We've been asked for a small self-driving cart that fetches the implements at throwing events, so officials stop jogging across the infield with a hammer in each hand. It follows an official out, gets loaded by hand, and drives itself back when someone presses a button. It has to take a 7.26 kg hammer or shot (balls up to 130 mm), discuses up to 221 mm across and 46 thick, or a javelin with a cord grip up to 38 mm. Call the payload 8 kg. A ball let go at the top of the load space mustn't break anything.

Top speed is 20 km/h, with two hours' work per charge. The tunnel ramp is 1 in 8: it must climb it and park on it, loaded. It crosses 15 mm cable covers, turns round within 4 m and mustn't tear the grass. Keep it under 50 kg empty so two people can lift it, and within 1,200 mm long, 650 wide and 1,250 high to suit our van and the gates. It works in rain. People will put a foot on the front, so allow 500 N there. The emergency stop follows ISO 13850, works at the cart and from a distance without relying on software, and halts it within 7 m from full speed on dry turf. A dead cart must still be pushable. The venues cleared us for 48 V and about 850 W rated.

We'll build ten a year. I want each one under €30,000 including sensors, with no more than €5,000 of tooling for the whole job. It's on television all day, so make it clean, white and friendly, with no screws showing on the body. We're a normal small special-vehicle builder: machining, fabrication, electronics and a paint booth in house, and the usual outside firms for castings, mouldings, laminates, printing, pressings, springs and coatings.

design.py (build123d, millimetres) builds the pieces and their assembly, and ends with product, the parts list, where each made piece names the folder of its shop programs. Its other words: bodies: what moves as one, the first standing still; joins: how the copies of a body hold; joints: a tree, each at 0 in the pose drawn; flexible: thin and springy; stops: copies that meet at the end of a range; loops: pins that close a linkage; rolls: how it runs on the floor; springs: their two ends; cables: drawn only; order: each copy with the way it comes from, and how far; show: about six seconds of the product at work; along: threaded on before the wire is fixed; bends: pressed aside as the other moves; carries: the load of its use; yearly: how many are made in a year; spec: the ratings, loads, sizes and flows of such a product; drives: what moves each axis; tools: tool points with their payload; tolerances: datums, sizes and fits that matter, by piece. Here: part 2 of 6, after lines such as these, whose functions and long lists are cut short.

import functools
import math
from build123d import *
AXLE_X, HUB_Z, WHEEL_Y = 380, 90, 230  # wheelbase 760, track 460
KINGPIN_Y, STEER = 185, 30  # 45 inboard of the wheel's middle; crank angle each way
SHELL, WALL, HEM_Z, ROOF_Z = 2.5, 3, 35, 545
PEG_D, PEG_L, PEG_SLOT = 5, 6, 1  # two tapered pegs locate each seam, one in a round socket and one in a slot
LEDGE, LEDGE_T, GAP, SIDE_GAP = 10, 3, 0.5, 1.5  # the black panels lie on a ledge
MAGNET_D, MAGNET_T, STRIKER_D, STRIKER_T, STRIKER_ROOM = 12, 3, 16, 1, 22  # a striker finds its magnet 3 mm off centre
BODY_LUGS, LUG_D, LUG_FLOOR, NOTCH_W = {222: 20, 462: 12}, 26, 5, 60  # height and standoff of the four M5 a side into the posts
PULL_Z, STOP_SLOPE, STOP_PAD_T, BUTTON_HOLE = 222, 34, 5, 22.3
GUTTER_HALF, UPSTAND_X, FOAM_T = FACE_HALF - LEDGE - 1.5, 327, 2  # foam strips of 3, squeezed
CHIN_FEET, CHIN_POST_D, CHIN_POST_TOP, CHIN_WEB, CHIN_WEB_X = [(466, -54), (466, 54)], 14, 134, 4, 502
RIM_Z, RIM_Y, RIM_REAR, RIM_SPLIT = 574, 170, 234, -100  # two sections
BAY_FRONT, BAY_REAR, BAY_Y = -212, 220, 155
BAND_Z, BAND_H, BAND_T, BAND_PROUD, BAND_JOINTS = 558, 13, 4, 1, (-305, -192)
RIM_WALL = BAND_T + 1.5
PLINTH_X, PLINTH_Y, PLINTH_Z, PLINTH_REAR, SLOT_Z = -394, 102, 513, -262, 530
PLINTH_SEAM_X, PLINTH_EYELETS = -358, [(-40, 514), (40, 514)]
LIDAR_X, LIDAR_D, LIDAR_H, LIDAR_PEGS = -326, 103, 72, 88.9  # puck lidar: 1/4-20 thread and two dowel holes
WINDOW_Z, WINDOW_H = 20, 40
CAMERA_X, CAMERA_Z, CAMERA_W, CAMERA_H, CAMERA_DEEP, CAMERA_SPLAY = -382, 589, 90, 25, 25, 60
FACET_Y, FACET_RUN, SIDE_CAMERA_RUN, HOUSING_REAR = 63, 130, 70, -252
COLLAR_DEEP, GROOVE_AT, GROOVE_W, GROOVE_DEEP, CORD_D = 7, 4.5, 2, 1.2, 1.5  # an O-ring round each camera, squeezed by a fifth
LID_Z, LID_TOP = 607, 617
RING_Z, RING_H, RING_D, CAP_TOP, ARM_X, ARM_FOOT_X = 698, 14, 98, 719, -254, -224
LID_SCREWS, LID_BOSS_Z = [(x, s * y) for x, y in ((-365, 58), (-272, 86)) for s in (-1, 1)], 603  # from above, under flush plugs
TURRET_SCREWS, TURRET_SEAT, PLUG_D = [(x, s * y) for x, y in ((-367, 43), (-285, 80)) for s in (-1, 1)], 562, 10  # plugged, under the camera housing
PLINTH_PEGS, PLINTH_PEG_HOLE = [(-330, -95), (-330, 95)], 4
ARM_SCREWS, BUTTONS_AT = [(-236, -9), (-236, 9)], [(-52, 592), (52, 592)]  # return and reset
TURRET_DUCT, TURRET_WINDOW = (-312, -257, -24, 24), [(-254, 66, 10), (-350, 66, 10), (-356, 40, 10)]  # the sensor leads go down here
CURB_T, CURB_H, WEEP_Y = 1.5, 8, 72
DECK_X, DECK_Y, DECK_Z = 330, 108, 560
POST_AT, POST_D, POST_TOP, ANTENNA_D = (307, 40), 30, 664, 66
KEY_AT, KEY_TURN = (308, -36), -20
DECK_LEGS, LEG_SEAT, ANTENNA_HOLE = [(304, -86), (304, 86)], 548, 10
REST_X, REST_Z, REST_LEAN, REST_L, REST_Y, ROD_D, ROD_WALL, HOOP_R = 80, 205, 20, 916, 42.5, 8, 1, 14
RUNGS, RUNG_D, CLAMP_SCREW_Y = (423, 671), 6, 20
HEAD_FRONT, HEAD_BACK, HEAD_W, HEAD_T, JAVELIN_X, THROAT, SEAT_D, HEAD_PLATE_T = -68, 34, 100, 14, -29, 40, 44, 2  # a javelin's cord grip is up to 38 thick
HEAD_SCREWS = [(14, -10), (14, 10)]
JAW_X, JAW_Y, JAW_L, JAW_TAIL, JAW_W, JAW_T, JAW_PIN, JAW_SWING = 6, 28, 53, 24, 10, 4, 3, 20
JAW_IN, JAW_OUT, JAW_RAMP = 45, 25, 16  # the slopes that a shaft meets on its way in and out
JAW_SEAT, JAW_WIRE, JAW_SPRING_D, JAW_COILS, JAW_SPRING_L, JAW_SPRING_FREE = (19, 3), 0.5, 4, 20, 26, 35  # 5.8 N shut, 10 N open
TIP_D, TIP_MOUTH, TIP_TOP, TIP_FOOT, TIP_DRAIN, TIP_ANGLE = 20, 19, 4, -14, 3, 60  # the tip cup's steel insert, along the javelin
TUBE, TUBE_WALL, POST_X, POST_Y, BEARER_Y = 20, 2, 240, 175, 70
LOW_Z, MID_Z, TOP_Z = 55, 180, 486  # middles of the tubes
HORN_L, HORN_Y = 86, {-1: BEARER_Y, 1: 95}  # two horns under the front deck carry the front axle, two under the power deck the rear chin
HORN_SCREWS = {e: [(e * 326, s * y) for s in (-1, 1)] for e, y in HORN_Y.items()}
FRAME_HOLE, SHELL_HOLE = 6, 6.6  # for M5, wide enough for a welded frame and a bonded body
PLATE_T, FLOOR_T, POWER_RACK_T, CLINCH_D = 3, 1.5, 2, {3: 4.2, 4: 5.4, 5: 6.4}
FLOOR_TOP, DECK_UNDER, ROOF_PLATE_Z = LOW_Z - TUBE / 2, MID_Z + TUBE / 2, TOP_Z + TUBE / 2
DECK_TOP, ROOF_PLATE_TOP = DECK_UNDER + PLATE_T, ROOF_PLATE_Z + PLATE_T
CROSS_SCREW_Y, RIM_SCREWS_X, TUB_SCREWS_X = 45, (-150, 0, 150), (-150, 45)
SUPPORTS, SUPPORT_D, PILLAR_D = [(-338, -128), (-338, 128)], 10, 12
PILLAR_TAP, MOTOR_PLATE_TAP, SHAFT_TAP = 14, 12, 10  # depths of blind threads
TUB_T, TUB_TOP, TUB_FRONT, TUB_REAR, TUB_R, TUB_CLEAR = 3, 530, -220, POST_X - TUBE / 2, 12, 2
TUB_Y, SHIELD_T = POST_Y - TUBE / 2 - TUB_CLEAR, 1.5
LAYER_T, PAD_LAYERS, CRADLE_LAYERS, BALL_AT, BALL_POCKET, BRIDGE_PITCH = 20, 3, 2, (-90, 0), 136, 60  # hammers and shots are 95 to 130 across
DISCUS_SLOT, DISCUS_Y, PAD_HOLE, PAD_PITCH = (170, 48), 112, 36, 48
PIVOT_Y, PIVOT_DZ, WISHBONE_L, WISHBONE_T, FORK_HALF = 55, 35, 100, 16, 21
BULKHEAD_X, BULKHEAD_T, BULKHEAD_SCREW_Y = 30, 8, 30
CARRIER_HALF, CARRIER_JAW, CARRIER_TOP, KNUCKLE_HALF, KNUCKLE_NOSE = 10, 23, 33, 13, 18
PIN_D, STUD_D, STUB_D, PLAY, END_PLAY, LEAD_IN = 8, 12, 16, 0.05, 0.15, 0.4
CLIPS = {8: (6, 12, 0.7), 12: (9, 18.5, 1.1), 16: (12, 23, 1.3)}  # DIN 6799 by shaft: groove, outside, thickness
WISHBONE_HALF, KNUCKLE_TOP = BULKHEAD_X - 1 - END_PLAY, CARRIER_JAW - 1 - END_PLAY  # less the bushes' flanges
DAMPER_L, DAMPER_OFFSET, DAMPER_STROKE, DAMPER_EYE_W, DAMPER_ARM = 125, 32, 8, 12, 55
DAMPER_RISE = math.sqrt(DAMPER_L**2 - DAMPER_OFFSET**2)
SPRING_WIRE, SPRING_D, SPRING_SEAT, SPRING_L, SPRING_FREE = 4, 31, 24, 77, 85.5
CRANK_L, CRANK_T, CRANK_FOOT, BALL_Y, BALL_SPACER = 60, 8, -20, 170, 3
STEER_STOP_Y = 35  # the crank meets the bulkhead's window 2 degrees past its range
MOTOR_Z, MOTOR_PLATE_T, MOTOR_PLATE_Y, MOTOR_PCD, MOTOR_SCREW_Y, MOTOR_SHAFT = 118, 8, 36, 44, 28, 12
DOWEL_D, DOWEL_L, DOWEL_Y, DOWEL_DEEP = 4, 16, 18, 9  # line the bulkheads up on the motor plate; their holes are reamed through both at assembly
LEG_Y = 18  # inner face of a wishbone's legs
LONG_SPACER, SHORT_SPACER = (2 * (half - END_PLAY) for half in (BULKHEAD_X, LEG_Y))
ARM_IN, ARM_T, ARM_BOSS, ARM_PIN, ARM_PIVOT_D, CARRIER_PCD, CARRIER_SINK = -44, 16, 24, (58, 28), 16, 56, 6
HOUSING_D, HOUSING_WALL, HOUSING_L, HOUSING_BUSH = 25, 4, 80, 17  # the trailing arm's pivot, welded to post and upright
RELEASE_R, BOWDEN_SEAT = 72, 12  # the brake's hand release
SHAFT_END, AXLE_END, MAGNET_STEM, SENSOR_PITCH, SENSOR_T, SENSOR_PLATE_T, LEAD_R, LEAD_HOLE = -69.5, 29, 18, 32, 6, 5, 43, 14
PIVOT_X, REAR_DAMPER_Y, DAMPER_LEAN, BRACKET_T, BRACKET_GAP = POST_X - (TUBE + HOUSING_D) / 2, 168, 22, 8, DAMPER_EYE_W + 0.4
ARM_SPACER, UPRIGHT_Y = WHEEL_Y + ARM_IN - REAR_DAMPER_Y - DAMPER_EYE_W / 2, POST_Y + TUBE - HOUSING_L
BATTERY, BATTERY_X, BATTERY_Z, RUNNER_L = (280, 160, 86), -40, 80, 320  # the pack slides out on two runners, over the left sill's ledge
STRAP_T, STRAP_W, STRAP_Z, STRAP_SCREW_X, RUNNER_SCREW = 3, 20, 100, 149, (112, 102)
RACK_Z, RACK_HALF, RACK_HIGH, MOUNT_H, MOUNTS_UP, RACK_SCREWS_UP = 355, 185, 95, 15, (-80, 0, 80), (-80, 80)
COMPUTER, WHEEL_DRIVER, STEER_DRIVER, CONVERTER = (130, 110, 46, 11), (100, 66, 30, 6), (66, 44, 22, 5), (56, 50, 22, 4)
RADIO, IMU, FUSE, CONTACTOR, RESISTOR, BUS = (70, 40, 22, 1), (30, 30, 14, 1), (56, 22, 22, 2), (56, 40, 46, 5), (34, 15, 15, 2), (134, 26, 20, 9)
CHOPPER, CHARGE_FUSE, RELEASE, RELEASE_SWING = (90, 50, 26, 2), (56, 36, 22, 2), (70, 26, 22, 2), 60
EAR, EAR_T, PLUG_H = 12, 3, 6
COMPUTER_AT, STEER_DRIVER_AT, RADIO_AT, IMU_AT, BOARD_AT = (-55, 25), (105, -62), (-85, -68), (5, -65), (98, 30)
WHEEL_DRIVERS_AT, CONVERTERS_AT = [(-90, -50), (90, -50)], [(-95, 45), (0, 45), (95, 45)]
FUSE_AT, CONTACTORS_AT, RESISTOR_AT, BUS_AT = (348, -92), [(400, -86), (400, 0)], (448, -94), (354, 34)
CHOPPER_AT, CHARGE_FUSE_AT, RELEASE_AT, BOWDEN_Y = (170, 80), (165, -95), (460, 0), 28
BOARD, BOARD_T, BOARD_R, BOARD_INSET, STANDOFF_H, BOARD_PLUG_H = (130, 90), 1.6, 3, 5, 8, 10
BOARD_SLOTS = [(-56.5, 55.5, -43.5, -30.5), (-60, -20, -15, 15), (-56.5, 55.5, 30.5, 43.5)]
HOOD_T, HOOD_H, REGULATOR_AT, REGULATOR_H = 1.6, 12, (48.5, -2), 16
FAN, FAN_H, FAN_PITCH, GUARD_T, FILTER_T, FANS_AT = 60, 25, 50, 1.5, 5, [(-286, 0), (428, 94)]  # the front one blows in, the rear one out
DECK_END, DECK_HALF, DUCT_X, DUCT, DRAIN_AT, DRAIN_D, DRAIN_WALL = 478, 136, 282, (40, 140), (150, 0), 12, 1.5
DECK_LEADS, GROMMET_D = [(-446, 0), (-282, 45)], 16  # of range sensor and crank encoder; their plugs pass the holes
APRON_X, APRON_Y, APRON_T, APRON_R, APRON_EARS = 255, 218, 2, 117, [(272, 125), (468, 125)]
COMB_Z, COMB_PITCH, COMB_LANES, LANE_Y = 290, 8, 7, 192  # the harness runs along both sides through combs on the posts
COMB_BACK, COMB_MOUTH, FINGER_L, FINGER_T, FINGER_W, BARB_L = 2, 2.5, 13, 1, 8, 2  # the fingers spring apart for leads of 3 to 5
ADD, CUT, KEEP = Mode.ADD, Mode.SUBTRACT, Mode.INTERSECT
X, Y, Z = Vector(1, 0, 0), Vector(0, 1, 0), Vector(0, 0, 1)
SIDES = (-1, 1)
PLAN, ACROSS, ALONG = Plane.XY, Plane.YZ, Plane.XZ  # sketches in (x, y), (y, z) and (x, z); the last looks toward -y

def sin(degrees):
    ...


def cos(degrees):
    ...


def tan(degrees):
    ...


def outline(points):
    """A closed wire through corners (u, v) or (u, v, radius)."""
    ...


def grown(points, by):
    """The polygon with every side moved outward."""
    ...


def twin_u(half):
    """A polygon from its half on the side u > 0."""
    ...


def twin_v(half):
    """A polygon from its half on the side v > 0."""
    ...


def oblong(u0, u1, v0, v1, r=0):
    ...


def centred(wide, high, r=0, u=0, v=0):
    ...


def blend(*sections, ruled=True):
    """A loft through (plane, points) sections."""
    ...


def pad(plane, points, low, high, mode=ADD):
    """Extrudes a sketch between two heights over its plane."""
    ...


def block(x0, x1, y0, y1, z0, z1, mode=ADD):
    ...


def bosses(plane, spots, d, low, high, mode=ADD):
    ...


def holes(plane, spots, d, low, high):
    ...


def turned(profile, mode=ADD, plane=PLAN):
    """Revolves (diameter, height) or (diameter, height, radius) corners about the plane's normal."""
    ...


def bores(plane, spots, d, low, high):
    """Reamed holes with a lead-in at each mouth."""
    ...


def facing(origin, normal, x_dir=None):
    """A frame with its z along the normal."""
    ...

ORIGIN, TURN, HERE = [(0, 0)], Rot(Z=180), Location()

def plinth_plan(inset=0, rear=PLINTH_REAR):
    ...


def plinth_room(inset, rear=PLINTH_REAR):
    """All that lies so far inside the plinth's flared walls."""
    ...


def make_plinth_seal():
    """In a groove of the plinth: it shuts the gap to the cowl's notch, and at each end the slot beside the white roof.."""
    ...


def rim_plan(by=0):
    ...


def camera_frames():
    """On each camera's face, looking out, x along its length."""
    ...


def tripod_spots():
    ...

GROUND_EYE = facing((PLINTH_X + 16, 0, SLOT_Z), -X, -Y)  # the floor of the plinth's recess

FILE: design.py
def make_plinth():
    """Its top is shut as far as the rim's seal. Its floor is a tray with a curb round the leads' window, and drains forward, away from the racks."""
    window, floor, curb, wall = twin_v(TURRET_WINDOW), ROOF_PLATE_TOP + CURB_T, ROOF_PLATE_TOP + CURB_H, 4
    back = TURRET_WINDOW[0][0] + CURB_T
    with BuildPart() as ledge:
        block(PLINTH_X, 0, -PLINTH_Y, PLINTH_Y, ROOF_Z - WALL, ROOF_Z)
        pad(PLAN, rim_plan(-RIM_WALL - 2), ROOF_Z - WALL, ROOF_Z, CUT)
    with BuildPart() as room:
        add(plinth_room(wall, 0))
        block(PLINTH_X, 0, -PLINTH_Y, PLINTH_Y, floor, ROOF_Z, KEEP)
        block(back, 0, -PLINTH_Y, PLINTH_Y, floor, ROOF_Z, CUT)
        add(ledge.part, mode=CUT)
        block(PLINTH_X, GROUND_EYE.origin.X + wall, -57, 57, PLINTH_Z - 2, ROOF_Z, CUT)
        pad(PLAN, grown(window, CURB_T), floor, curb, CUT)
        holes(PLAN, TURRET_SCREWS, 14, floor, ROOF_Z)
        for x, y in TURRET_SCREWS[2:]:
            block(x - WALL / 2, x + WALL / 2, y, math.copysign(PLINTH_Y, y), curb, ROOF_Z, CUT)
    with BuildPart() as seam:
        block(PLINTH_SEAM_X - GAP, PLINTH_SEAM_X + GAP, -PLINTH_Y, PLINTH_Y, PLINTH_Z, ROOF_Z)
        add(plinth_room(GAP), mode=CUT)
    with BuildPart() as plinth:
        pad(PLAN, plinth_plan(5), ROOF_PLATE_TOP, PLINTH_Z)
        block(PLINTH_REAR - 10, back + CURB_T, 5 - PLINTH_Y, PLINTH_Y - 5, ROOF_PLATE_TOP, curb)
        add(blend((PLAN.offset(PLINTH_Z), plinth_plan(4)), (PLAN.offset(ROOF_Z - 3), plinth_plan()), (PLAN.offset(ROOF_Z), plinth_plan(1))))
        bosses(ACROSS, PLINTH_EYELETS, 5.5, PLINTH_X + 6, PLINTH_X + 10)
        add([room.part, seam.part, make_plinth_seal()], mode=CUT)
        pad(PLAN, window, ROOF_PLATE_TOP, curb, CUT)
        for s in SIDES:
            block(PLINTH_X, PLINTH_X + 18, s * WEEP_Y - 4, s * WEEP_Y + 4, floor, floor + 2, CUT)
        for x, y in PLINTH_PEGS:
            turned([(0, 0), (3.7, 0), (3.7, -2), (2.5, -PLATE_T), (0, -PLATE_T)], plane=facing((x, y, ROOF_PLATE_TOP), Z))
        add(blend((GROUND_EYE, centred(94, 18, 2)), (GROUND_EYE.offset(18), centred(108, 23, 3))), mode=CUT)
        for y, z in PLINTH_EYELETS:  # they drain the sensor's recess
            holes(facing((PLINTH_X + 6, y, z), (cos(30), 0, sin(30))), ORIGIN, 2.5, -2, 3)
            holes(PLAN, [(PLINTH_X + 9.5, y)], 2.5, z + 1, SLOT_Z)
        holes(GROUND_EYE, [(-30, 0), (30, 0)], 3.4, -5, 0)
        pad(GROUND_EYE, centred(17, 9, 1), -5, 0, CUT)  # passes the sensor's plug
        holes(PLAN, TURRET_SCREWS, 5.5, ROOF_PLATE_TOP, ROOF_Z)
    return plinth.part


def housing_plan(by=0, brow=0):
    end = (CAMERA_X + FACET_RUN * sin(CAMERA_SPLAY), FACET_Y + FACET_RUN * cos(CAMERA_SPLAY))
    return grown(twin_v([(CAMERA_X - brow, FACET_Y + brow, 18), (*end, 8), (HOUSING_REAR, end[1] - 18, 8)]), by)


def about_camera(by):
    return centred(CAMERA_W + 2 * by, CAMERA_H + 2 * by, CAMERA_H / 2 + by)


def make_camera_housing():
    """Each camera goes through an O-ring in a collar."""
    floor, lip = CAMERA_Z - CAMERA_H / 2, -WALL - 0.3
    with BuildPart() as housing:
        pad(PLAN, housing_plan(), RIM_Z, LID_Z)
        pad(PLAN, housing_plan(lip), LID_Z, LID_Z + 4)
        pad(PLAN, housing_plan(-WALL), floor, LID_Z - 2, CUT)
        pad(PLAN, housing_plan(lip - CURB_T), floor, LID_TOP, CUT)
        bosses(PLAN, LID_SCREWS, 10, floor, LID_BOSS_Z)
        for frame in camera_frames():
            pad(frame, about_camera(floor - RIM_Z - 0.1), -COLLAR_DEEP, -1)
            pad(frame, centred(CAMERA_W + 0.4, CAMERA_H + 0.2, CAMERA_H / 2, v=0.1), -COLLAR_DEEP, 1, CUT)
            pad(frame, about_camera(GROOVE_DEEP), -GROOVE_AT - GROOVE_W / 2, -GROOVE_AT + GROOVE_W / 2, CUT)
        holes(PLAN, LID_SCREWS, 4.5, RIM_Z, LID_Z)
        holes(PLAN, tripod_spots(), 6.8, RIM_Z, floor)
        pad(PLAN, grown(oblong(*TURRET_DUCT, 8), CURB_T + GAP), RIM_Z, floor, CUT)
        holes(ACROSS, BUTTONS_AT, BUTTON_HOLE, HOUSING_REAR - WALL, HOUSING_REAR)  # 22 mm push buttons
        for s in SIDES:
            block(HOUSING_REAR - WALL, HOUSING_REAR, s * WEEP_Y - 2, s * WEEP_Y + 2, floor, floor + 2, CUT)
    return housing.part


LIDAR_DOWELS = [(LIDAR_X, s * LIDAR_PEGS / 2) for s in SIDES]
LID_SLOT, LID_LEADS = oblong(ARM_X - 19, ARM_X - 1.5, -8, 8, 2), {4.5: (-260, -2), 3: (-265, 4)}  # the leads of lidar and light ring by their diameters


def make_turret_lid():
    with BuildPart() as lid:
        add(blend((PLAN.offset(LID_Z), housing_plan(0, 4)), (PLAN.offset(LID_TOP - 3), housing_plan(0, 4)), (PLAN.offset(LID_TOP), housing_plan(-3, 4))))
        pad(PLAN, oblong(HOUSING_REAR - 10, ARM_FOOT_X, -17, 17, 4), LID_Z, LID_TOP)
        pad(PLAN, housing_plan(-WALL), LID_Z, LID_TOP - 4, CUT)
        bosses(PLAN, LID_SCREWS, PLUG_D + 4, LID_BOSS_Z, LID_TOP - 3)
        bosses(PLAN, LIDAR_DOWELS, 3.6, LID_TOP, LID_TOP + 4)
        holes(PLAN, LID_SCREWS, 4.5, LID_BOSS_Z, LID_Z)
        holes(PLAN, [(LIDAR_X, 0)], 6.8, LID_Z, LID_TOP)
        holes(PLAN, ARM_SCREWS, 3.4, LID_Z, LID_TOP)
        holes(PLAN, LID_SCREWS, PLUG_D, LID_Z, LID_TOP)
        pad(PLAN, LID_SLOT, LID_Z, LID_TOP, CUT)
    return lid.part


def make_lidar_cap():
    """The cap over the lidar with the seat of its light ring, and the arm that carries it and hides the leads."""
    skirt, top, neck, back = LID_TOP + WINDOW_Z + WINDOW_H + 1, RING_Z + RING_H, RING_D - 2 * BAND_T, LIDAR_X + LIDAR_D / 2 + 2
    with BuildPart() as cap:
        turned([(LIDAR_D + 1, skirt), (LIDAR_D + 5, skirt), (LIDAR_D + 5, RING_Z, 1.5), (neck, RING_Z), (neck, top), (RING_D - 2, top), (RING_D - 2, top + 3, 1.5), (76, top + 3),
                (74, CAP_TOP, 1), (68, CAP_TOP, 1), (66, top + 4), (0, top + 4), (0, top), (neck - 6, top), (neck - 6, RING_Z - 4), (LIDAR_D + 1, RING_Z - 4)], plane=facing((LIDAR_X, 0, 0), Z))
        pad(ALONG, [(back - 1, LID_TOP), (ARM_X, LID_TOP), (ARM_X, top + 3, 10), (back - 10, top + 3), (back - 10, top), (back - 1, top)], -13, 13)
        pad(ALONG, [(back, LID_TOP), (ARM_FOOT_X, LID_TOP), (ARM_FOOT_X, LID_TOP + 21, 11), (back, LID_TOP + 21)], -17, 17)
        pad(ALONG, [(back + 2, LID_TOP), (ARM_X - 2.5, LID_TOP), (ARM_X - 2.5, top - 1, 7), (back - 2, top - 1), (back - 2, RING_Z + 1), (back + 2, RING_Z + 1)], -8, 8, CUT)
        block(back - 2, ARM_X + 6, -8, 8, LID_TOP, LID_TOP + 17, CUT)
        holes(PLAN, ARM_SCREWS, 4, LID_TOP, LID_TOP + 8)
    return cap.part


def make_light_ring():
    with BuildPart() as ring:
        turned(oblong(RING_D - 2 * BAND_T, RING_D, 0, RING_H))
    return ring.part


POST_SCREWS = [(POST_AT[0], POST_AT[1] + 10 * s) for s in SIDES]
ANTENNA_SCREWS = [(POST_AT[0], POST_AT[1] + 22 * s) for s in SIDES]


def make_rear_deck():
    """It stands on a foam seal; its front edge runs on under the rim and ends in a curb."""
    foot, front = ROOF_Z + FOAM_T, BAY_REAR + 5
    with BuildPart() as deck:
        pad(PLAN, twin_v([(DECK_X, DECK_Y, 4), (front, DECK_Y)]), foot, DECK_Z)
        block(front, front + 2, -DECK_Y, DECK_Y, DECK_Z, DECK_Z + CURB_H)
        pad(PLAN, twin_v([(UPSTAND_X, DECK_Y - WALL, 2), (front, DECK_Y - WALL)]), foot, DECK_Z - WALL, CUT)
        block(DECK_LEGS[0][0] - 18, UPSTAND_X, WALL - DECK_Y, DECK_Y - WALL, DECK_Z - 5, DECK_Z)
        bosses(PLAN, DECK_LEGS, 13, ROOF_PLATE_TOP, DECK_Z - 4)
        bosses(PLAN, DECK_LEGS, PLUG_D + 5, LEG_SEAT - 4, DECK_Z - 4)
        holes(PLAN, DECK_LEGS, 4.5, ROOF_PLATE_TOP, LEG_SEAT)
        holes(PLAN, DECK_LEGS, PLUG_D, LEG_SEAT, DECK_Z)
        holes(PLAN, [KEY_AT], 30.4, ROOF_Z, DECK_Z)
        holes(PLAN, [POST_AT], ANTENNA_HOLE, ROOF_Z, DECK_Z)
        holes(PLAN, POST_SCREWS, 4.5, ROOF_Z, DECK_Z)
    return deck.part


def make_antenna_post():
    with BuildPart() as post:
        turned([(ANTENNA_HOLE, DECK_Z), (POST_D, DECK_Z), (POST_D, POST_TOP - 14, 12), (POST_D + 14, POST_TOP - 3), (54, POST_TOP - 3), (54, POST_TOP), (POST_D - 6, POST_TOP), (POST_D - 6, DECK_Z + 14), (ANTENNA_HOLE, DECK_Z + 14)],
               plane=facing((*POST_AT, 0), Z))
        holes(PLAN, POST_SCREWS, 5, DECK_Z, DECK_Z + 10)
        holes(PLAN, ANTENNA_SCREWS, 3.4, POST_TOP - 3, POST_TOP)
        holes(PLAN, ANTENNA_SCREWS, 6.5, POST_TOP - 16, POST_TOP - 3)
    return post.part


REST = facing((REST_X, 0, REST_Z), (sin(REST_LEAN), 0, cos(REST_LEAN)), (cos(REST_LEAN), 0, -sin(REST_LEAN)))  # z up the rails
RAILS = [(0, s * REST_Y) for s in SIDES]
CLAMP_AT = (TOP_Z - REST_Z) / cos(REST_LEAN) - 4  # along the rails


def make_rest_hoop():
    """Hardened after welding: so slim a rest must spring back from a knock, and bears 65 N at its head."""
    with BuildPart() as hoop:
        with BuildLine(Plane.YZ):
            FilletPolyline((-REST_Y, 0), (-REST_Y, REST_L), (REST_Y, REST_L), (REST_Y, 0), radius=HOOP_R)
        with BuildSketch():
            with Locations(RAILS[0]):
                Circle(ROD_D / 2)
                Circle(ROD_D / 2 - ROD_WALL, mode=CUT)
        sweep()
    return hoop.part


def make_rung():
    with BuildPart() as rung:
        Cylinder(RUNG_D / 2, 2 * REST_Y - ROD_D)
    return rung.part


def make_head_plate():
    return plate(oblong(-6, HEAD_BACK - 3, -36, 36, 6), HEAD_PLATE_T, (4.5, HEAD_SCREWS))


JAWS = [facing((JAW_X, s * JAW_Y, HEAD_T / 2), s * Z) for s in SIDES]  # y outward; the left one is turned over


def spring_floor(jaw):
    return facing(jaw.from_local_coords((JAW_SEAT[0], JAW_SEAT[1] - JAW_SPRING_L, 0)), jaw.y_dir, jaw.x_dir)


def make_rest_head():
    """A fork with a sprung jaw in a slot along each flank. The jaws yield both ways: a javelin or a hammer's wire is pushed in and pulled out with one hand."""
    half, slot, side = HEAD_W / 2, JAW_T / 2 + 0.2, JAW_W / 2
    front, seat, knee, heel, back = HEAD_FRONT + WALL - JAW_X, JAVELIN_X + 13 - JAW_X, -side * tan(JAW_SWING / 2), JAW_SEAT[0] - 4, JAW_TAIL + 2
    wall = -side - (heel - knee) * tan(JAW_SWING)
    with BuildPart() as head:
        pad(PLAN, twin_v([(HEAD_BACK, half - 6, 4), (HEAD_BACK - 10, half, 10), (HEAD_FRONT + 8, half, 6), (HEAD_FRONT, half - 8, 4), (HEAD_FRONT, THROAT / 2 + 2, 2), (HEAD_FRONT + 6, THROAT / 2, 4),
                          (JAVELIN_X, THROAT / 2)]), 0, HEAD_T)
        chamfer(head.edges().group_by(Axis.Z)[-1], 1.5)
        holes(PLAN, [(JAVELIN_X, 0)], SEAT_D, 0, HEAD_T)
        for s in SIDES:  # the seam along each flank
            pad(ACROSS, [(s * half, HEAD_T / 2 - 1), (s * (half - 1), HEAD_T / 2), (s * half, HEAD_T / 2 + 1)], HEAD_FRONT, HEAD_BACK, CUT)
        for frame in JAWS:  # the shut jaw stops on the slot's wall before the pin, the open one on the wall behind it
            pad(frame, [(front, -JAW_Y), (seat, -JAW_Y), (seat, -side), (knee, -side), (heel, wall), (back, wall), (back, half), (front, half)], -slot, slot, CUT)
            holes(frame, ORIGIN, JAW_W + 3, -slot, slot)
            holes(spring_floor(frame), ORIGIN, JAW_SPRING_D + 0.3, 0, JAW_SPRING_L)
            holes(frame, ORIGIN, JAW_PIN + 0.1, -HEAD_T, HEAD_T)  # the pin is bonded in; the glue doesn't take on the acetal jaw
        holes(PLAN, HEAD_SCREWS, 5, 0, 10)
    return head.part


def make_rest_jaw():
    """About its pin. The two wedges stand 2 mm apart, less than a hammer's wire, and open to the full throat; 7 N push a shaft in and 6 N pull it out, more than braking does."""
    side, (x, y), notch = JAW_W / 2, JAW_SEAT, JAW_SPRING_D / 2 + 0.4
    nose = [(-JAW_L - 11, side, 5), (-JAW_L - JAW_RAMP * tan(JAW_IN), JAW_RAMP - JAW_Y, 2), (-JAW_L, -JAW_Y, 1.5), (-JAW_L + (JAW_Y - side) * tan(JAW_OUT), -side, 6)]
    tail = [(x - notch, -side, 0.5), (x - notch, y), (x + notch, y), (x + notch, y - 1.5), (JAW_TAIL, y - 1.5), (JAW_TAIL, y + 6, 2), (0, side, 20)]
    return plate([*nose, *tail], JAW_T, (JAW_PIN + 0.2, ORIGIN))


def make_jaw_spring():
    return sleeve(JAW_SPRING_D - 2 * JAW_WIRE, JAW_SPRING_D, JAW_SPRING_L)


def make_rest_clamp():
    """Two sockets for the rails, each with a set screw.."""
    def front(z):
        return REST_X + (z - REST_Z) * tan(REST_LEAN) - 12 / cos(REST_LEAN), z

    wall, screws = TUB_REAR - TUB_T, [(s * CLAMP_SCREW_Y, TOP_Z) for s in SIDES]
    with BuildPart() as clamp:
        pad(ALONG, [(*front(TOP_Z - 14), 2), (wall, TOP_Z - 14), (wall, TOP_Z + 14), (*front(TOP_Z + 14), 2)], -REST_Y - 11, REST_Y + 11)
        pad(PLAN, oblong(100, wall - 6, -REST_Y + 11, REST_Y - 11, 4), TOP_Z - 15, TOP_Z + 15, CUT)
        holes(REST, RAILS, ROD_D + 0.3, CLAMP_AT - 30, CLAMP_AT + 30)
        holes(ACROSS, screws, 5.5, wall - 7, wall)
        for frame in set_screw_frames():
            holes(frame, ORIGIN, 5, -6, 0)
            holes(frame, ORIGIN, 4.3, -10, -6)
    return clamp.part


def set_screw_frames():
    return [facing(REST.from_local_coords((-12, y, CLAMP_AT)), -REST.x_dir) for _, y in RAILS]


POINT = REST.shift_origin(REST.from_local_coords((JAVELIN_X, 0, 0)))
TUB_FLOOR = DECK_UNDER + TUB_T
BAY_FLOOR = TUB_FLOOR + SHIELD_T


def make_tip_cup():
    """Leads the javelin's point into a steel insert, and takes the feet of the rest. The insert drains, and is driven out, through the hole below.."""
    screws, top = [(TUB_SCREWS_X[1], s * BEARER_Y) for s in SIDES], 30
    with BuildPart() as cup:
        bosses(REST, RAILS, ROD_D + 10, -20, 26)
        turned([(0, -40), (30, -40), (30, TIP_TOP - 4), (62, top - 4), (62, top), (0, top)], ADD, POINT)
        block(0, 120, -80, 80, BAY_FLOOR - 40, BAY_FLOOR, CUT)
        pad(PLAN, twin_v([(28, BEARER_Y + 12, 8), (58, BEARER_Y + 12, 8), (REST_X + 12, REST_Y + 10, 8)]), BAY_FLOOR, BAY_FLOOR + 6)
        holes(REST, RAILS, ROD_D + 0.3, 0, 40)
        turned([(0, -40), (6, -40), (6, TIP_FOOT), (TIP_D, TIP_FOOT), (TIP_D, TIP_TOP), (56, top), (56, 40), (0, 40)], CUT, POINT)
        block(TUB_SCREWS_X[1], 120, -2, 2, BAY_FLOOR, BAY_FLOOR + 1.5, CUT)
        holes(PLAN, screws, 5.5, BAY_FLOOR, BAY_FLOOR + 6)
    return cup.part


def make_tip_insert():
    """A wearing part, softer than a javelin's point."""
    fit = TIP_D + 0.1
    with BuildPart() as funnel:
        turned([(TIP_DRAIN, TIP_FOOT), (TIP_D - 1, TIP_FOOT), (fit, TIP_FOOT + 1), (fit, TIP_TOP), (TIP_MOUTH, TIP_TOP), (TIP_DRAIN, TIP_TOP - (TIP_MOUTH - TIP_DRAIN) / 2 / tan(TIP_ANGLE / 2))])
    return funnel.part


# ---------------------------------------------------------------- frame, plates and tub

def plate(points, thick, *drillings, windows=()):
    """A flat piece on z = 0; each drilling is (diameter, spots)."""
    with BuildPart() as sheet:
        pad(PLAN, points, 0, thick)
        for d, spots in drillings:
            holes(PLAN, spots, d, 0, thick)
        for window in windows:
            pad(PLAN, window, 0, thick, CUT)
    return sheet.part


def tube(length, drillings):
    """Square tube along z, about its middle; each drilling is (way out of the wall, thread of its rivet nuts, places along it)."""
    with BuildPart() as bar:
        pad(PLAN, centred(TUBE, TUBE), -length / 2, length / 2)
        pad(PLAN, centred(TUBE - 2 * TUBE_WALL, TUBE - 2 * TUBE_WALL), -length / 2, length / 2, CUT)
        for way, d, places in drillings:
            with Locations(*(facing(way * TUBE / 2 + z * Z, way, Z) for z in places)):
                CounterSinkHole(d / 2 + 1, d / 2 + 2, TUBE / 2, 90)
    return bar.part


RAIL_L, CROSS_L, POST_L, POST_MID = 2 * POST_X - TUBE, 2 * POST_Y - TUBE, TOP_Z - LOW_Z + TUBE, (TOP_Z + LOW_Z) / 2
CROSS_SCREWS, HORN_X = (-CROSS_SCREW_Y, CROSS_SCREW_Y), POST_X + (TUBE + HORN_L) / 2
POST_SIDES = [(way, 5, [z - POST_MID for z in (*BODY_LUGS, COMB_Z)]) for way in (Y, -Y)]  # both sides, so that it serves left and right
RAIL_NUTS, BEARER_NUTS, CROSS_NUTS = ([(X, 5, places)] for places in (RIM_SCREWS_X, TUB_SCREWS_X, CROSS_SCREWS))
HORN_NUTS = [(X, 5, [HORN_SCREWS[1][0][0] - HORN_X])]
CLAMP_NUTS = [*CROSS_NUTS, (-Y, 5, (-CLAMP_SCREW_Y, CLAMP_SCREW_Y))]
FRONT_POST_NUTS, REAR_POST_NUTS = ([(X, 4, [RACK_Z + up - POST_MID for up in ups]), *POST_SIDES] for ups in (MOUNTS_UP, RACK_SCREWS_UP))


def make_rail():
    return tube(RAIL_L, RAIL_NUTS)


def make_bearer():
    return tube(RAIL_L, BEARER_NUTS)


def make_horn():
    return tube(HORN_L, HORN_NUTS)


def make_cross_tube():
    return tube(CROSS_L, CROSS_NUTS)


def make_clamp_tube():
    return tube(CROSS_L, CLAMP_NUTS)


def make_front_post():
    return tube(POST_L, FRONT_POST_NUTS)


def make_rear_post():
    return tube(POST_L, REAR_POST_NUTS)


def make_upright():
    return tube(MID_Z - LOW_Z - TUBE, [])


def make_bridge():
    return tube(2 * BEARER_Y - TUBE, [])


def make_pivot_housing():
    with BuildPart() as housing:
        Cylinder(HOUSING_D / 2, HOUSING_L)
        bores(PLAN, ORIGIN, ARM_PIVOT_D + 2, -HOUSING_L / 2, HOUSING_L / 2)
    return housing.part


REAR_DAMPER_FOOT = (AXLE_X - ARM_PIN[0], HUB_Z - ARM_PIN[1])
REAR_DAMPER_TOP = (REAR_DAMPER_FOOT[0] - DAMPER_L * sin(DAMPER_LEAN), REAR_DAMPER_FOOT[1] + DAMPER_L * cos(DAMPER_LEAN))


def make_damper_bracket():
    """One of the two cheeks that hold a rear damper's pin in double shear."""
    (x, z), root = REAR_DAMPER_TOP, POST_X + TUBE / 2
    with BuildPart() as cheek:
        pad(PLAN, [(root, MID_Z - TUBE / 2), (x + 11, z - 11, 10), (x + 11, z + 11, 10), (root, MID_Z + TUBE / 2)], 0, BRACKET_T)
        bores(PLAN, [(x, z)], STUD_D, 0, BRACKET_T)
    return cheek.part


BULKHEAD_SCREWS = [(-AXLE_X + e * (BULKHEAD_X + BULKHEAD_T / 2), s * BULKHEAD_SCREW_Y) for e in SIDES for s in SIDES]
RUNNER_SCREWS = [(BATTERY_X + e * RUNNER_SCREW[0], s * RUNNER_SCREW[1]) for e in SIDES for s in SIDES]
FLOOR_SCREWS = [*((x, s * POST_Y) for x in RIM_SCREWS_X for s in SIDES), *((e * POST_X, y) for e in SIDES for y in CROSS_SCREWS)]
CHIN_SCREWS = [(e * x, y) for e in SIDES for x, y in CHIN_FEET]
SENSOR_SCREWS = [(0, s * SENSOR_PITCH / 2) for s in SIDES]
SENSOR_NUTS = [(x - AXLE_X, y) for x, y in SENSOR_SCREWS]


def ears(unit, u=0, v=0):
    """The screw holes of an electrical unit that stands at u, v."""
    long, wide = unit[:2]
    return [(u + e * (long + EAR) / 2, v + row) for e in SIDES for row in ((-wide / 2 + 10, wide / 2 - 10) if wide > 60 else (0,))]


def unit_screws(*units):
    """Of units that lie across the robot on a floor or deck."""
    return [(x - v, y + u) for unit, (x, y) in units for u, v in ears(unit)]

FLOOR_UNIT_SCREWS = unit_screws((CHOPPER, CHOPPER_AT), (CHARGE_FUSE, CHARGE_FUSE_AT))


def make_floor():
    edge, side = POST_X + TUBE / 2, POST_Y + TUBE / 2
    half = [(CHIN_FEET[0][0] + 10, 64, 10), (edge + 45, 64, 30), (edge, 120, 20), (edge, side, 4)]
    return plate(twin_v([*half, *((-x, y, r) for x, y, r in reversed(half))]), FLOOR_T, (FRAME_HOLE, FLOOR_SCREWS), (5.5, [*BULKHEAD_SCREWS, *CHIN_SCREWS]),
                 (CLINCH_D[5], RUNNER_SCREWS), (CLINCH_D[4], FLOOR_UNIT_SCREWS), (CLINCH_D[3], SENSOR_NUTS), (DRAIN_D + 4, [DRAIN_AT]), windows=[oblong(310, 452, -45, 45, 15)])


FAN_SCREWS = [(x + s * FAN_PITCH / 2, y + s * FAN_PITCH / 2) for x, y in FANS_AT for s in SIDES]
DECK_UNIT_SCREWS = unit_screws((FUSE, FUSE_AT), *((CONTACTOR, at) for at in CONTACTORS_AT), (RESISTOR, RESISTOR_AT), (BUS, BUS_AT), (RELEASE, RELEASE_AT))
APRON_SCREWS = {e: [(e * x, s * y) for s in SIDES for x, y in APRON_EARS] for e in SIDES}
BOWDEN_HOLES = [(AXLE_X + RELEASE_R, s * BOWDEN_Y) for s in SIDES]


def end_deck(e, *drillings, windows=()):
    """At the front (-1) or the rear (1), with the seat of its fan."""
    return plate(centred(DECK_END - POST_X + TUBE / 2 - GAP, 2 * DECK_HALF, 8, e * (DECK_END + POST_X - TUBE / 2 + GAP) / 2), PLATE_T,
                 (FRAME_HOLE, [*((e * POST_X, y) for y in CROSS_SCREWS), *HORN_SCREWS[e]]), (5.5, [(e * x, y) for x, y in CHIN_FEET]),
                 (FAN - 4, [FANS_AT[e > 0]]), (4.5, [(x, y) for x, y in FAN_SCREWS if e * x > 0]), (CLINCH_D[4], APRON_SCREWS[e]), *drillings, windows=windows)


def make_front_deck():
    return end_deck(-1, (5.5, [*BULKHEAD_SCREWS, *SUPPORTS]), (57, [(-AXLE_X, 0)]), (GROMMET_D, DECK_LEADS))


def make_power_deck():
    return end_deck(1, (CLINCH_D[4], DECK_UNIT_SCREWS), (8, BOWDEN_HOLES), windows=[centred(*DUCT, 12, DUCT_X)])


def roof_plate(half, *drillings, windows=()):
    """Drawn at the rear."""
    return plate(twin_v(half), PLATE_T, (FRAME_HOLE, [(POST_X, y) for y in CROSS_SCREWS]), *drillings, windows=windows)


def at_rear(spots):
    return [(-x, *more) for x, *more in spots]


ROOF_ROOT = POST_X - TUBE / 2 + GAP


def make_turret_plate():
    """The plinth's pegs go into a hole and a slot."""
    hole, slot = at_rear(PLINTH_PEGS)
    return roof_plate([(392, 100, 8), (356, 104, 12), (350, 140, 8), (326, 140, 8), (312, 104, 20), (ROOF_ROOT, 100, 6)], (5.5, at_rear(SUPPORTS)), (CLINCH_D[5], at_rear(TURRET_SCREWS)), (PLINTH_PEG_HOLE, [hole]),
                      windows=[twin_v(at_rear(TURRET_WINDOW)), centred(PLINTH_PEG_HOLE, PLINTH_PEG_HOLE + PEG_SLOT, PLINTH_PEG_HOLE / 2, *slot)])


def make_tail_plate():
    return roof_plate([(262, 60, 10), (316, 72, 8), (316, 98, 8), (ROOF_ROOT, 98, 6)], (CLINCH_D[4], DECK_LEGS))


def pillar(d, length):
    with BuildPart() as bar:
        bosses(PLAN, ORIGIN, d, 0, length)
        holes(PLAN, ORIGIN, 5, 0, PILLAR_TAP)
        holes(PLAN, ORIGIN, 5, length - PILLAR_TAP, length)
    return bar.part


def make_roof_support():
    return pillar(SUPPORT_D, ROOF_PLATE_Z - DECK_TOP)


def make_deck_pillar():
    """Hangs a chin's post, and the floor's tongue under it, from the deck."""
    return pillar(PILLAR_D, DECK_UNDER - CHIN_POST_TOP)


DATA_UNITS = [(COMPUTER, COMPUTER_AT), (STEER_DRIVER, STEER_DRIVER_AT), (RADIO, RADIO_AT), (IMU, IMU_AT)]
POWER_UNITS = [*((WHEEL_DRIVER, at) for at in WHEEL_DRIVERS_AT), *((CONVERTER, at) for at in CONVERTERS_AT)]
DATA_SCREWS, POWER_SCREWS = ([spot for unit, at in units for spot in ears(unit, *at)] for units in (DATA_UNITS, POWER_UNITS))
BOARD_HOLES = [(e * (BOARD[0] / 2 - BOARD_INSET), s * (BOARD[1] / 2 - BOARD_INSET)) for e in SIDES for s in SIDES]
BOARD_SCREWS = [(BOARD_AT[0] + u, BOARD_AT[1] + v) for u, v in BOARD_HOLES]
MOUNTS, RACK_SCREWS = ([(s * POST_Y, up) for s in SIDES for up in ups] for ups in (MOUNTS_UP, RACK_SCREWS_UP))


def make_data_rack():
    return plate(centred(2 * RACK_HALF, 2 * RACK_HIGH, 8), PLATE_T, (5, MOUNTS), (CLINCH_D[4], DATA_SCREWS), (3, BOARD_SCREWS),
                 windows=[centred(104, 84, 8, *BOARD_AT), centred(120, 96, 8, *COMPUTER_AT), *(centred(*unit[:2], 8, *at) for unit, at in DATA_UNITS[1:3]),
                          *(centred(28, 68, 8, -151, s * 41) for s in SIDES)])


def make_power_rack():
    """Spreads the heat of drivers and converters."""
    half = [(RACK_HALF, -RACK_HIGH, 8), (RACK_HALF, -68, 6), (158, -60, 10), (158, 56, 10), (RACK_HALF, 68, 6), (RACK_HALF, RACK_HIGH, 8), (160, RACK_HIGH, 8), (140, 76, 10)]
    return plate(twin_u(half), POWER_RACK_T, (5, RACK_SCREWS), (CLINCH_D[4], POWER_SCREWS), windows=[centred(44, 80, 8, v=-40), *(centred(100, 20, 8, u) for u, _ in WHEEL_DRIVERS_AT)])


def bent(plane, line, thick, radius, low, high):
    """Extrudes a strip that lies to the left of a line of square bends."""
    def way(a, b):
        return (Vector(b) - Vector(a)).normalized()

    near, far = [], []
    for k, at in enumerate(line):
        before, after = way(*line[max(k - 1, 0):max(k, 1) + 1]), way(*line[min(k, len(line) - 2):][:2])
        turn = before.cross(after).Z
        out = Vector(at) + (Vector(-before.Y, before.X) + Vector(-after.Y, after.X)) * (thick / (1 + before.dot(after)))
        near.append((*at, abs(turn) * (radius + thick * (turn > 0))))
        far.append((out.X, out.Y, abs(turn) * (radius + thick * (turn < 0))))
    pad(plane, near + far[::-1], low, high)


TUB_LINE = [(-TUB_Y, TUB_TOP), (-TUB_Y, DECK_UNDER), (TUB_Y, DECK_UNDER), (TUB_Y, TUB_TOP)]
TUB_SCREWS = [(x, s * BEARER_Y) for x in TUB_SCREWS_X for s in SIDES]


def make_tub():
    with BuildPart() as tub:
        bent(ACROSS, TUB_LINE, TUB_T, TUB_R, TUB_FRONT + TUB_T, TUB_REAR - TUB_T)
        holes(PLAN, TUB_SCREWS, FRAME_HOLE, DECK_UNDER, DECK_UNDER + TUB_T)
        holes(PLAN, [DRAIN_AT], DRAIN_D, DECK_UNDER, DECK_UNDER + TUB_T)
        holes(ALONG, [(x, TOP_Z) for x in RIM_SCREWS_X], FRAME_HOLE, -TUB_Y, TUB_Y)
    return tub.part


def tub_end(*drillings):
    return plate([(y, z, (TUB_R + TUB_T) * (z == DECK_UNDER)) for y, z in TUB_LINE], TUB_T, *drillings)


def make_tub_front():
    return tub_end()


def make_tub_back():
    return tub_end((FRAME_HOLE, [(s * CLAMP_SCREW_Y, TOP_Z) for s in SIDES]))


def make_battery_shield():
    """On the tub's floor, under foam and tip cup: it covers the whole pack against a javelin's point."""
    return plate(centred(BATTERY[0] + 4, BATTERY[1] + 4, 6, BATTERY_X), SHIELD_T, (FRAME_HOLE, TUB_SCREWS))


DRAIN_FOOT = FLOOR_TOP - FLOOR_T - 2


def make_drain():
    """Leads rain from the open bay past the battery's plugs and through the floor."""
    return sleeve(DRAIN_D - 2 * DRAIN_WALL, DRAIN_D, DECK_UNDER + TUB_T - DRAIN_FOOT)


FOAM_FRONT, CUP_FRONT = TUB_FRONT + TUB_T + 1, TUB_SCREWS_X[1] - 33


def make_impact_pad():
    """Closed-cell PE of 0.2 MPa, pierced for the rain and cut out round tip cup and drain. Three layers stop a 7.26 kg ball that is let go at the rim in 35 mm, with 1.2 kN."""
    ears_x, rails_y, half = TUB_SCREWS_X[1], REST_Y + 14, TUB_Y - TUB_T - TUB_R
    cup = twin_v([(CUP_FRONT, 34, 10), (ears_x - 20, BEARER_Y + 15, 8), (ears_x + 20, BEARER_Y + 15, 8), (REST_X + 20, rails_y, 20), (REST_X + 50, rails_y, 10), (DRAIN_AT[0] + 12, 14, 8)])
    grid = [(BALL_AT[0] + PAD_PITCH * i, PAD_PITCH * (j + 0.5)) for i in range(-2, 7) for j in range(-3, 3)]
    clear = [spot for spot in grid if Face(outline(cup)).distance_to((*spot, 0)) > PAD_HOLE / 2 + 6]
    return plate(oblong(FOAM_FRONT, TUB_REAR - TUB_T - 1, -half, half, 10), LAYER_T, (PAD_HOLE, clear), windows=[cup])


def make_cradle():
    """Two layers hold a hammer or shot in the pocket up to 2 g, and a discus on edge in each slot."""
    half = TUB_Y - TUB_T - 1
    return plate(oblong(FOAM_FRONT, CUP_FRONT, -half, half, 10), LAYER_T, (BALL_POCKET, [BALL_AT]), windows=[centred(*DISCUS_SLOT, 10, BALL_AT[0], s * DISCUS_Y) for s in SIDES])


STRAP_Y, STRAP_UP = BATTERY[1] / 2 + FOAM_T, STRAP_Z - FLOOR_TOP


def make_battery_runner():
    """About the pack's middle, on the floor: a slide with ramped ends, and a guide that takes the straps' screws."""
    half, high, side, (screw_x, screw_y) = RUNNER_L / 2, BATTERY_Z - FLOOR_TOP, BATTERY[0] / 2 + GAP, RUNNER_SCREW
    web, seat = side - 12, [(STRAP_SCREW_X, STRAP_UP)]
    with BuildPart() as runner:
        pad(ACROSS, twin_u([(half, 0), (half, high - 3), (half - 12, high)]), web - 8, side + WALL)
        for x0, x1 in ((web - 8, web), (web + WALL, side + WALL)):
            pad(ACROSS, twin_u([(half, WALL), (half, high - 3 - WALL), (half - 12, high - WALL)]), x0, x1, CUT)
        for s in SIDES:
            pad(PLAN, oblong(screw_x - 8, web, s * screw_y - 9, s * screw_y + 9, 3), 0, 4)
            pad(ALONG, [(web, 0), (side + WALL, 0), (side + WALL, high), (web, high)], s * STRAP_Y - WALL * (s > 0), s * STRAP_Y + WALL * (s < 0))
            bosses(ALONG, seat, 14, s * (STRAP_Y - 14), s * STRAP_Y)
        pad(PLAN, twin_v([(side + WALL, STRAP_Y), (side + 1.5, STRAP_Y), (side, STRAP_Y - 8)]), high - 1, STRAP_UP + 7)
        for s in SIDES:
            holes(ALONG, seat, 6, s * (STRAP_Y - 11), s * STRAP_Y)
        holes(PLAN, [(screw_x, s * screw_y) for s in SIDES], 5.5, 0, 4)
    return runner.part


def make_battery_strap():
    return plate(centred(2 * STRAP_SCREW_X + 16, STRAP_W, 6), STRAP_T, (5.5, [(e * STRAP_SCREW_X, 0) for e in SIDES]))


LANES = [COMB_Z + 12 + COMB_PITCH * k for k in range(COMB_LANES)]


def make_cable_comb():
    """On a post's outer face; each cable snaps in between two barbed fingers, and lies on the rims of the channel that they stand in."""
    out, end, face, crest = LANE_Y - POST_Y - TUBE / 2, LANES[-1] - COMB_Z + 6, (COMB_PITCH - FINGER_T) / 2, COMB_BACK + FINGER_L
    finger = [(face, COMB_BACK), (face, crest - BARB_L), (COMB_MOUTH / 2, crest), (face, crest + BARB_L), (face + FINGER_T, crest + BARB_L), (face + FINGER_T, COMB_BACK)]
    with BuildPart() as comb:
        pad(PLAN, oblong(-7, 7, -7, end, 3), 0, 5)
        block(-5, 5, 6, end, COMB_BACK, 5, CUT)
        for z in LANES:
            holes(ACROSS, [(z - COMB_Z, out)], 5.6, -7, 7)
            for s in SIDES:
                pad(ACROSS, [(z - COMB_Z + s * u, v) for u, v in finger], -FINGER_W / 2, FINGER_W / 2)
        holes(PLAN, ORIGIN, 5.5, 0, 5)
    return comb.part


def make_striker():
    with BuildPart() as disc:
        bosses(PLAN, ORIGIN, STRIKER_D, 0, STRIKER_T)
    return disc.part


def make_control_board():
    return plate(centred(*BOARD, BOARD_R), BOARD_T, (3.2, BOARD_HOLES))


def make_board_hood():
    """Stands on the board's four corners and reaches down to the rack; the plugs go in through three slots."""
    room, blister, foot = grown(centred(*BOARD, BOARD_R), 1), centred(15, 12, 1, *REGULATOR_AT), GAP - STANDOFF_H - BOARD_T
    with BuildPart() as hood:
        pad(PLAN, grown(room, HOOD_T), foot, HOOD_H + HOOD_T)
        pad(PLAN, grown(blister, HOOD_T), HOOD_H, REGULATOR_H + HOOD_T)
        pad(PLAN, room, foot, HOOD_H, CUT)
        pad(PLAN, blister, HOOD_H, REGULATOR_H, CUT)
        bosses(PLAN, BOARD_HOLES, 6.6, 0, HOOD_H)
        holes(PLAN, BOARD_HOLES, 3.4, 0, HOOD_H + HOOD_T)
        for slot in BOARD_SLOTS:
            pad(PLAN, oblong(*slot, 2), HOOD_H, HOOD_H + HOOD_T, CUT)
    return hood.part


# ---------------------------------------------------------------- front suspension and steering

DAMPER_TOP = (PIVOT_Y + DAMPER_ARM - DAMPER_OFFSET, HUB_Z - PIVOT_DZ + DAMPER_RISE)
BULKHEAD_PINS = [(s * y, z) for s in SIDES for y, z in ((PIVOT_Y, HUB_Z - PIVOT_DZ), (PIVOT_Y, HUB_Z + PIVOT_DZ), DAMPER_TOP)]
MOTOR_PLATE_SCREWS = [(s * MOTOR_SCREW_Y, MOTOR_Z - MOTOR_PLATE_T / 2) for s in SIDES]
DOWELS = [(s * DOWEL_Y, MOTOR_Z - MOTOR_PLATE_T / 2) for s in SIDES]
OUTER_PIVOT = PIVOT_Y + WISHBONE_L - KINGPIN_Y  # from the kingpin
BUSH_D = PIN_D + 2
WISHBONE_BORES = [(0, BUSH_D, WISHBONE_HALF), (DAMPER_ARM, PIN_D, WISHBONE_HALF), (WISHBONE_L, PIN_D, FORK_HALF)]
ARM_BALL = (CRANK_L, BALL_Y - KINGPIN_Y)  # on the line from the kingpin to the middle of the rear axle


def make_bulkhead():
    half = [(PIVOT_Y + 11, FLOOR_TOP), (PIVOT_Y + 11, 140, 10), (DAMPER_TOP[0] + 12, 163, 10), (DAMPER_TOP[0] + 12, DECK_UNDER)]
    with BuildPart() as wall:
        add(plate(twin_u(half), BULKHEAD_T, (4.5, MOTOR_PLATE_SCREWS),
                  windows=[twin_u([(18, FLOOR_TOP + 9, 6), (18, HUB_Z - 18, 4), (STEER_STOP_Y, HUB_Z - 18, 6), (STEER_STOP_Y, HUB_Z + 16, 6)]), twin_u([(44, 125, 8), (44, 137, 8), (62, 155, 6), (62, 167, 6)]),
                           *(centred(15, 36, 6, s * (STEER_STOP_Y + 15), HUB_Z) for s in SIDES)]))
        bores(PLAN, BULKHEAD_PINS, PIN_D, 0, BULKHEAD_T)
        bores(PLAN, DOWELS, DOWEL_D, 0, BULKHEAD_T)
        for z, way in ((FLOOR_TOP, 1), (DECK_UNDER, -1)):
            holes(ALONG, [(s * BULKHEAD_SCREW_Y, BULKHEAD_T / 2) for s in SIDES], 5, -z, -z - PILLAR_TAP * way)
    return wall.part


def make_wishbone():
    """About its inner pivot, y outward. Upper and lower are alike."""
    gap, fork, end = LEG_Y, CARRIER_HALF + 1 + END_PLAY, WISHBONE_L + 9
    with BuildPart() as arm:
        pad(PLAN, twin_u([(gap, 74, 8), (gap, -9, 2), (WISHBONE_HALF, -9, 2), (WISHBONE_HALF, 66, 20), (FORK_HALF, 88, 20), (FORK_HALF, end, 2), (fork, end, 2), (fork, 85, 5.5)]), -WISHBONE_T / 2, WISHBONE_T / 2)
        for y, d, half in WISHBONE_BORES:
            bores(ACROSS, [(y, 0)], d, -half, half)
    return arm.part


def make_hub_carrier():
    """A C round the knuckle, about the kingpin, y outward."""
    eye = PIVOT_DZ + 9
    with BuildPart() as carrier:
        pad(ACROSS, twin_v([(OUTER_PIVOT - 9, eye, 8), (OUTER_PIVOT + 9, eye, 8), (OUTER_PIVOT + 15, CARRIER_TOP, 8), (9, CARRIER_TOP, 2), (9, CARRIER_JAW, 1), (-26, CARRIER_JAW, 5.5)]), -CARRIER_HALF, CARRIER_HALF)
        holes(ACROSS, [(OUTER_PIVOT, s * PIVOT_DZ) for s in SIDES], BUSH_D, -CARRIER_HALF, CARRIER_HALF)
        bores(PLAN, ORIGIN, PIN_D, -CARRIER_TOP, CARRIER_TOP)
    return carrier.part


def make_knuckle():
    """About the kingpin, y outward; turned over, it serves on the other side."""
    (x, y), half, top = ARM_BALL, KNUCKLE_HALF, KNUCKLE_TOP
    with BuildPart() as knuckle:
        pad(PLAN, [(-half, KNUCKLE_NOSE, 2), (-half, -half, 5), (half, -half, 1), (half, KNUCKLE_NOSE, 2)], -top, top)
        pad(PLAN, [(0, -half), (half + 8, -half, 20), (x + 6, y - 9, 6), (x + 9, y + 6, 6), (half, 6, 7), (half, KNUCKLE_NOSE - 3), (0, KNUCKLE_NOSE - 3)], -CRANK_T / 2, CRANK_T / 2)
        holes(PLAN, ORIGIN, BUSH_D, -top, top)
        holes(PLAN, [ARM_BALL], 6.1, -top, top)
        bores(ALONG, ORIGIN, STUB_D, -KNUCKLE_NOSE, half)
    return knuckle.part


def clip_groove(grip, d=PIN_D):
    """Diameter, from, to."""
    root, _, thick = CLIPS[d]
    return root, -grip - 0.1, -grip - 0.2 - thick


def pin(grip, d=PIN_D, seat=0):
    """A headed pin with a clip's groove; over the length of its seat it is a press fit (H7/s6)."""
    shank, (root, near, far), tip = d - PLAY, clip_groove(grip, d), -grip - 1.5 - d / 4
    neck = [(d + 0.035, 0), (d + 0.035, 0.5 - seat), (shank, -seat)] if seat else [(shank, 0)]
    with BuildPart() as shaft:
        turned([(0, 2), (d + 3.4, 2), (d + 4, 1.7), (d + 4, 0), *neck, (shank, near), (root, near), (root, far), (shank, far), (shank, tip + 0.5), (shank - 1, tip), (0, tip)])
    return shaft.part


PLATE_SCATTER = 0.5  # of two rolled plates and the cut one between them
GRIPS = {"Bulkhead pin": 2 * (BULKHEAD_X + BULKHEAD_T) + PLATE_SCATTER, "Carrier pin": 2 * FORK_HALF, "Damper pin": 2 * WISHBONE_HALF, "Kingpin": 2 * CARRIER_TOP,
         "Arm pin": ARM_T + ARM_SPACER + DAMPER_EYE_W, "Bracket pin": 2 * BRACKET_T + BRACKET_GAP + PLATE_SCATTER, "Pivot axle": ARM_BOSS + HOUSING_L + 2 + END_PLAY}
PIN_SIZES = {**dict.fromkeys(GRIPS, PIN_D), "Arm pin": STUD_D, "Bracket pin": STUD_D, "Pivot axle": ARM_PIVOT_D}


def make_bulkhead_pin():
    return pin(GRIPS["Bulkhead pin"])


def make_carrier_pin():
    return pin(GRIPS["Carrier pin"])


def make_damper_pin():
    return pin(GRIPS["Damper pin"])


def make_kingpin():
    return pin(GRIPS["Kingpin"])


def make_arm_pin():
    return pin(GRIPS["Arm pin"], STUD_D, ARM_T)


def make_bracket_pin():
    return pin(GRIPS["Bracket pin"], STUD_D)


def sleeve(bore, outside, length):
    with BuildPart() as ring:
        turned(oblong(bore, outside, 0, length))
    return ring.part


def eye_spacer(length):
    """Set in a front damper's eye with retaining compound: it centres the eye in its fork and stiffens the pin."""
    half, bore = length / 2, PIN_D + 0.1
    with BuildPart() as ring:
        turned([(bore, -half), (STUD_D - PLAY, -half), (STUD_D - PLAY, half - 0.5), (STUD_D - 1, half), (bore, half)])
    return ring.part


def make_long_spacer():
    return eye_spacer(LONG_SPACER)


def make_short_spacer():
    return eye_spacer(SHORT_SPACER)


def make_arm_spacer():
    return sleeve(STUD_D + 0.1, 18, ARM_SPACER - 0.1)


def make_ball_spacer():
    return sleeve(6.1, 8.8, BALL_SPACER)


def make_spring():
    return sleeve(SPRING_D - 2 * SPRING_WIRE, SPRING_D, SPRING_L)
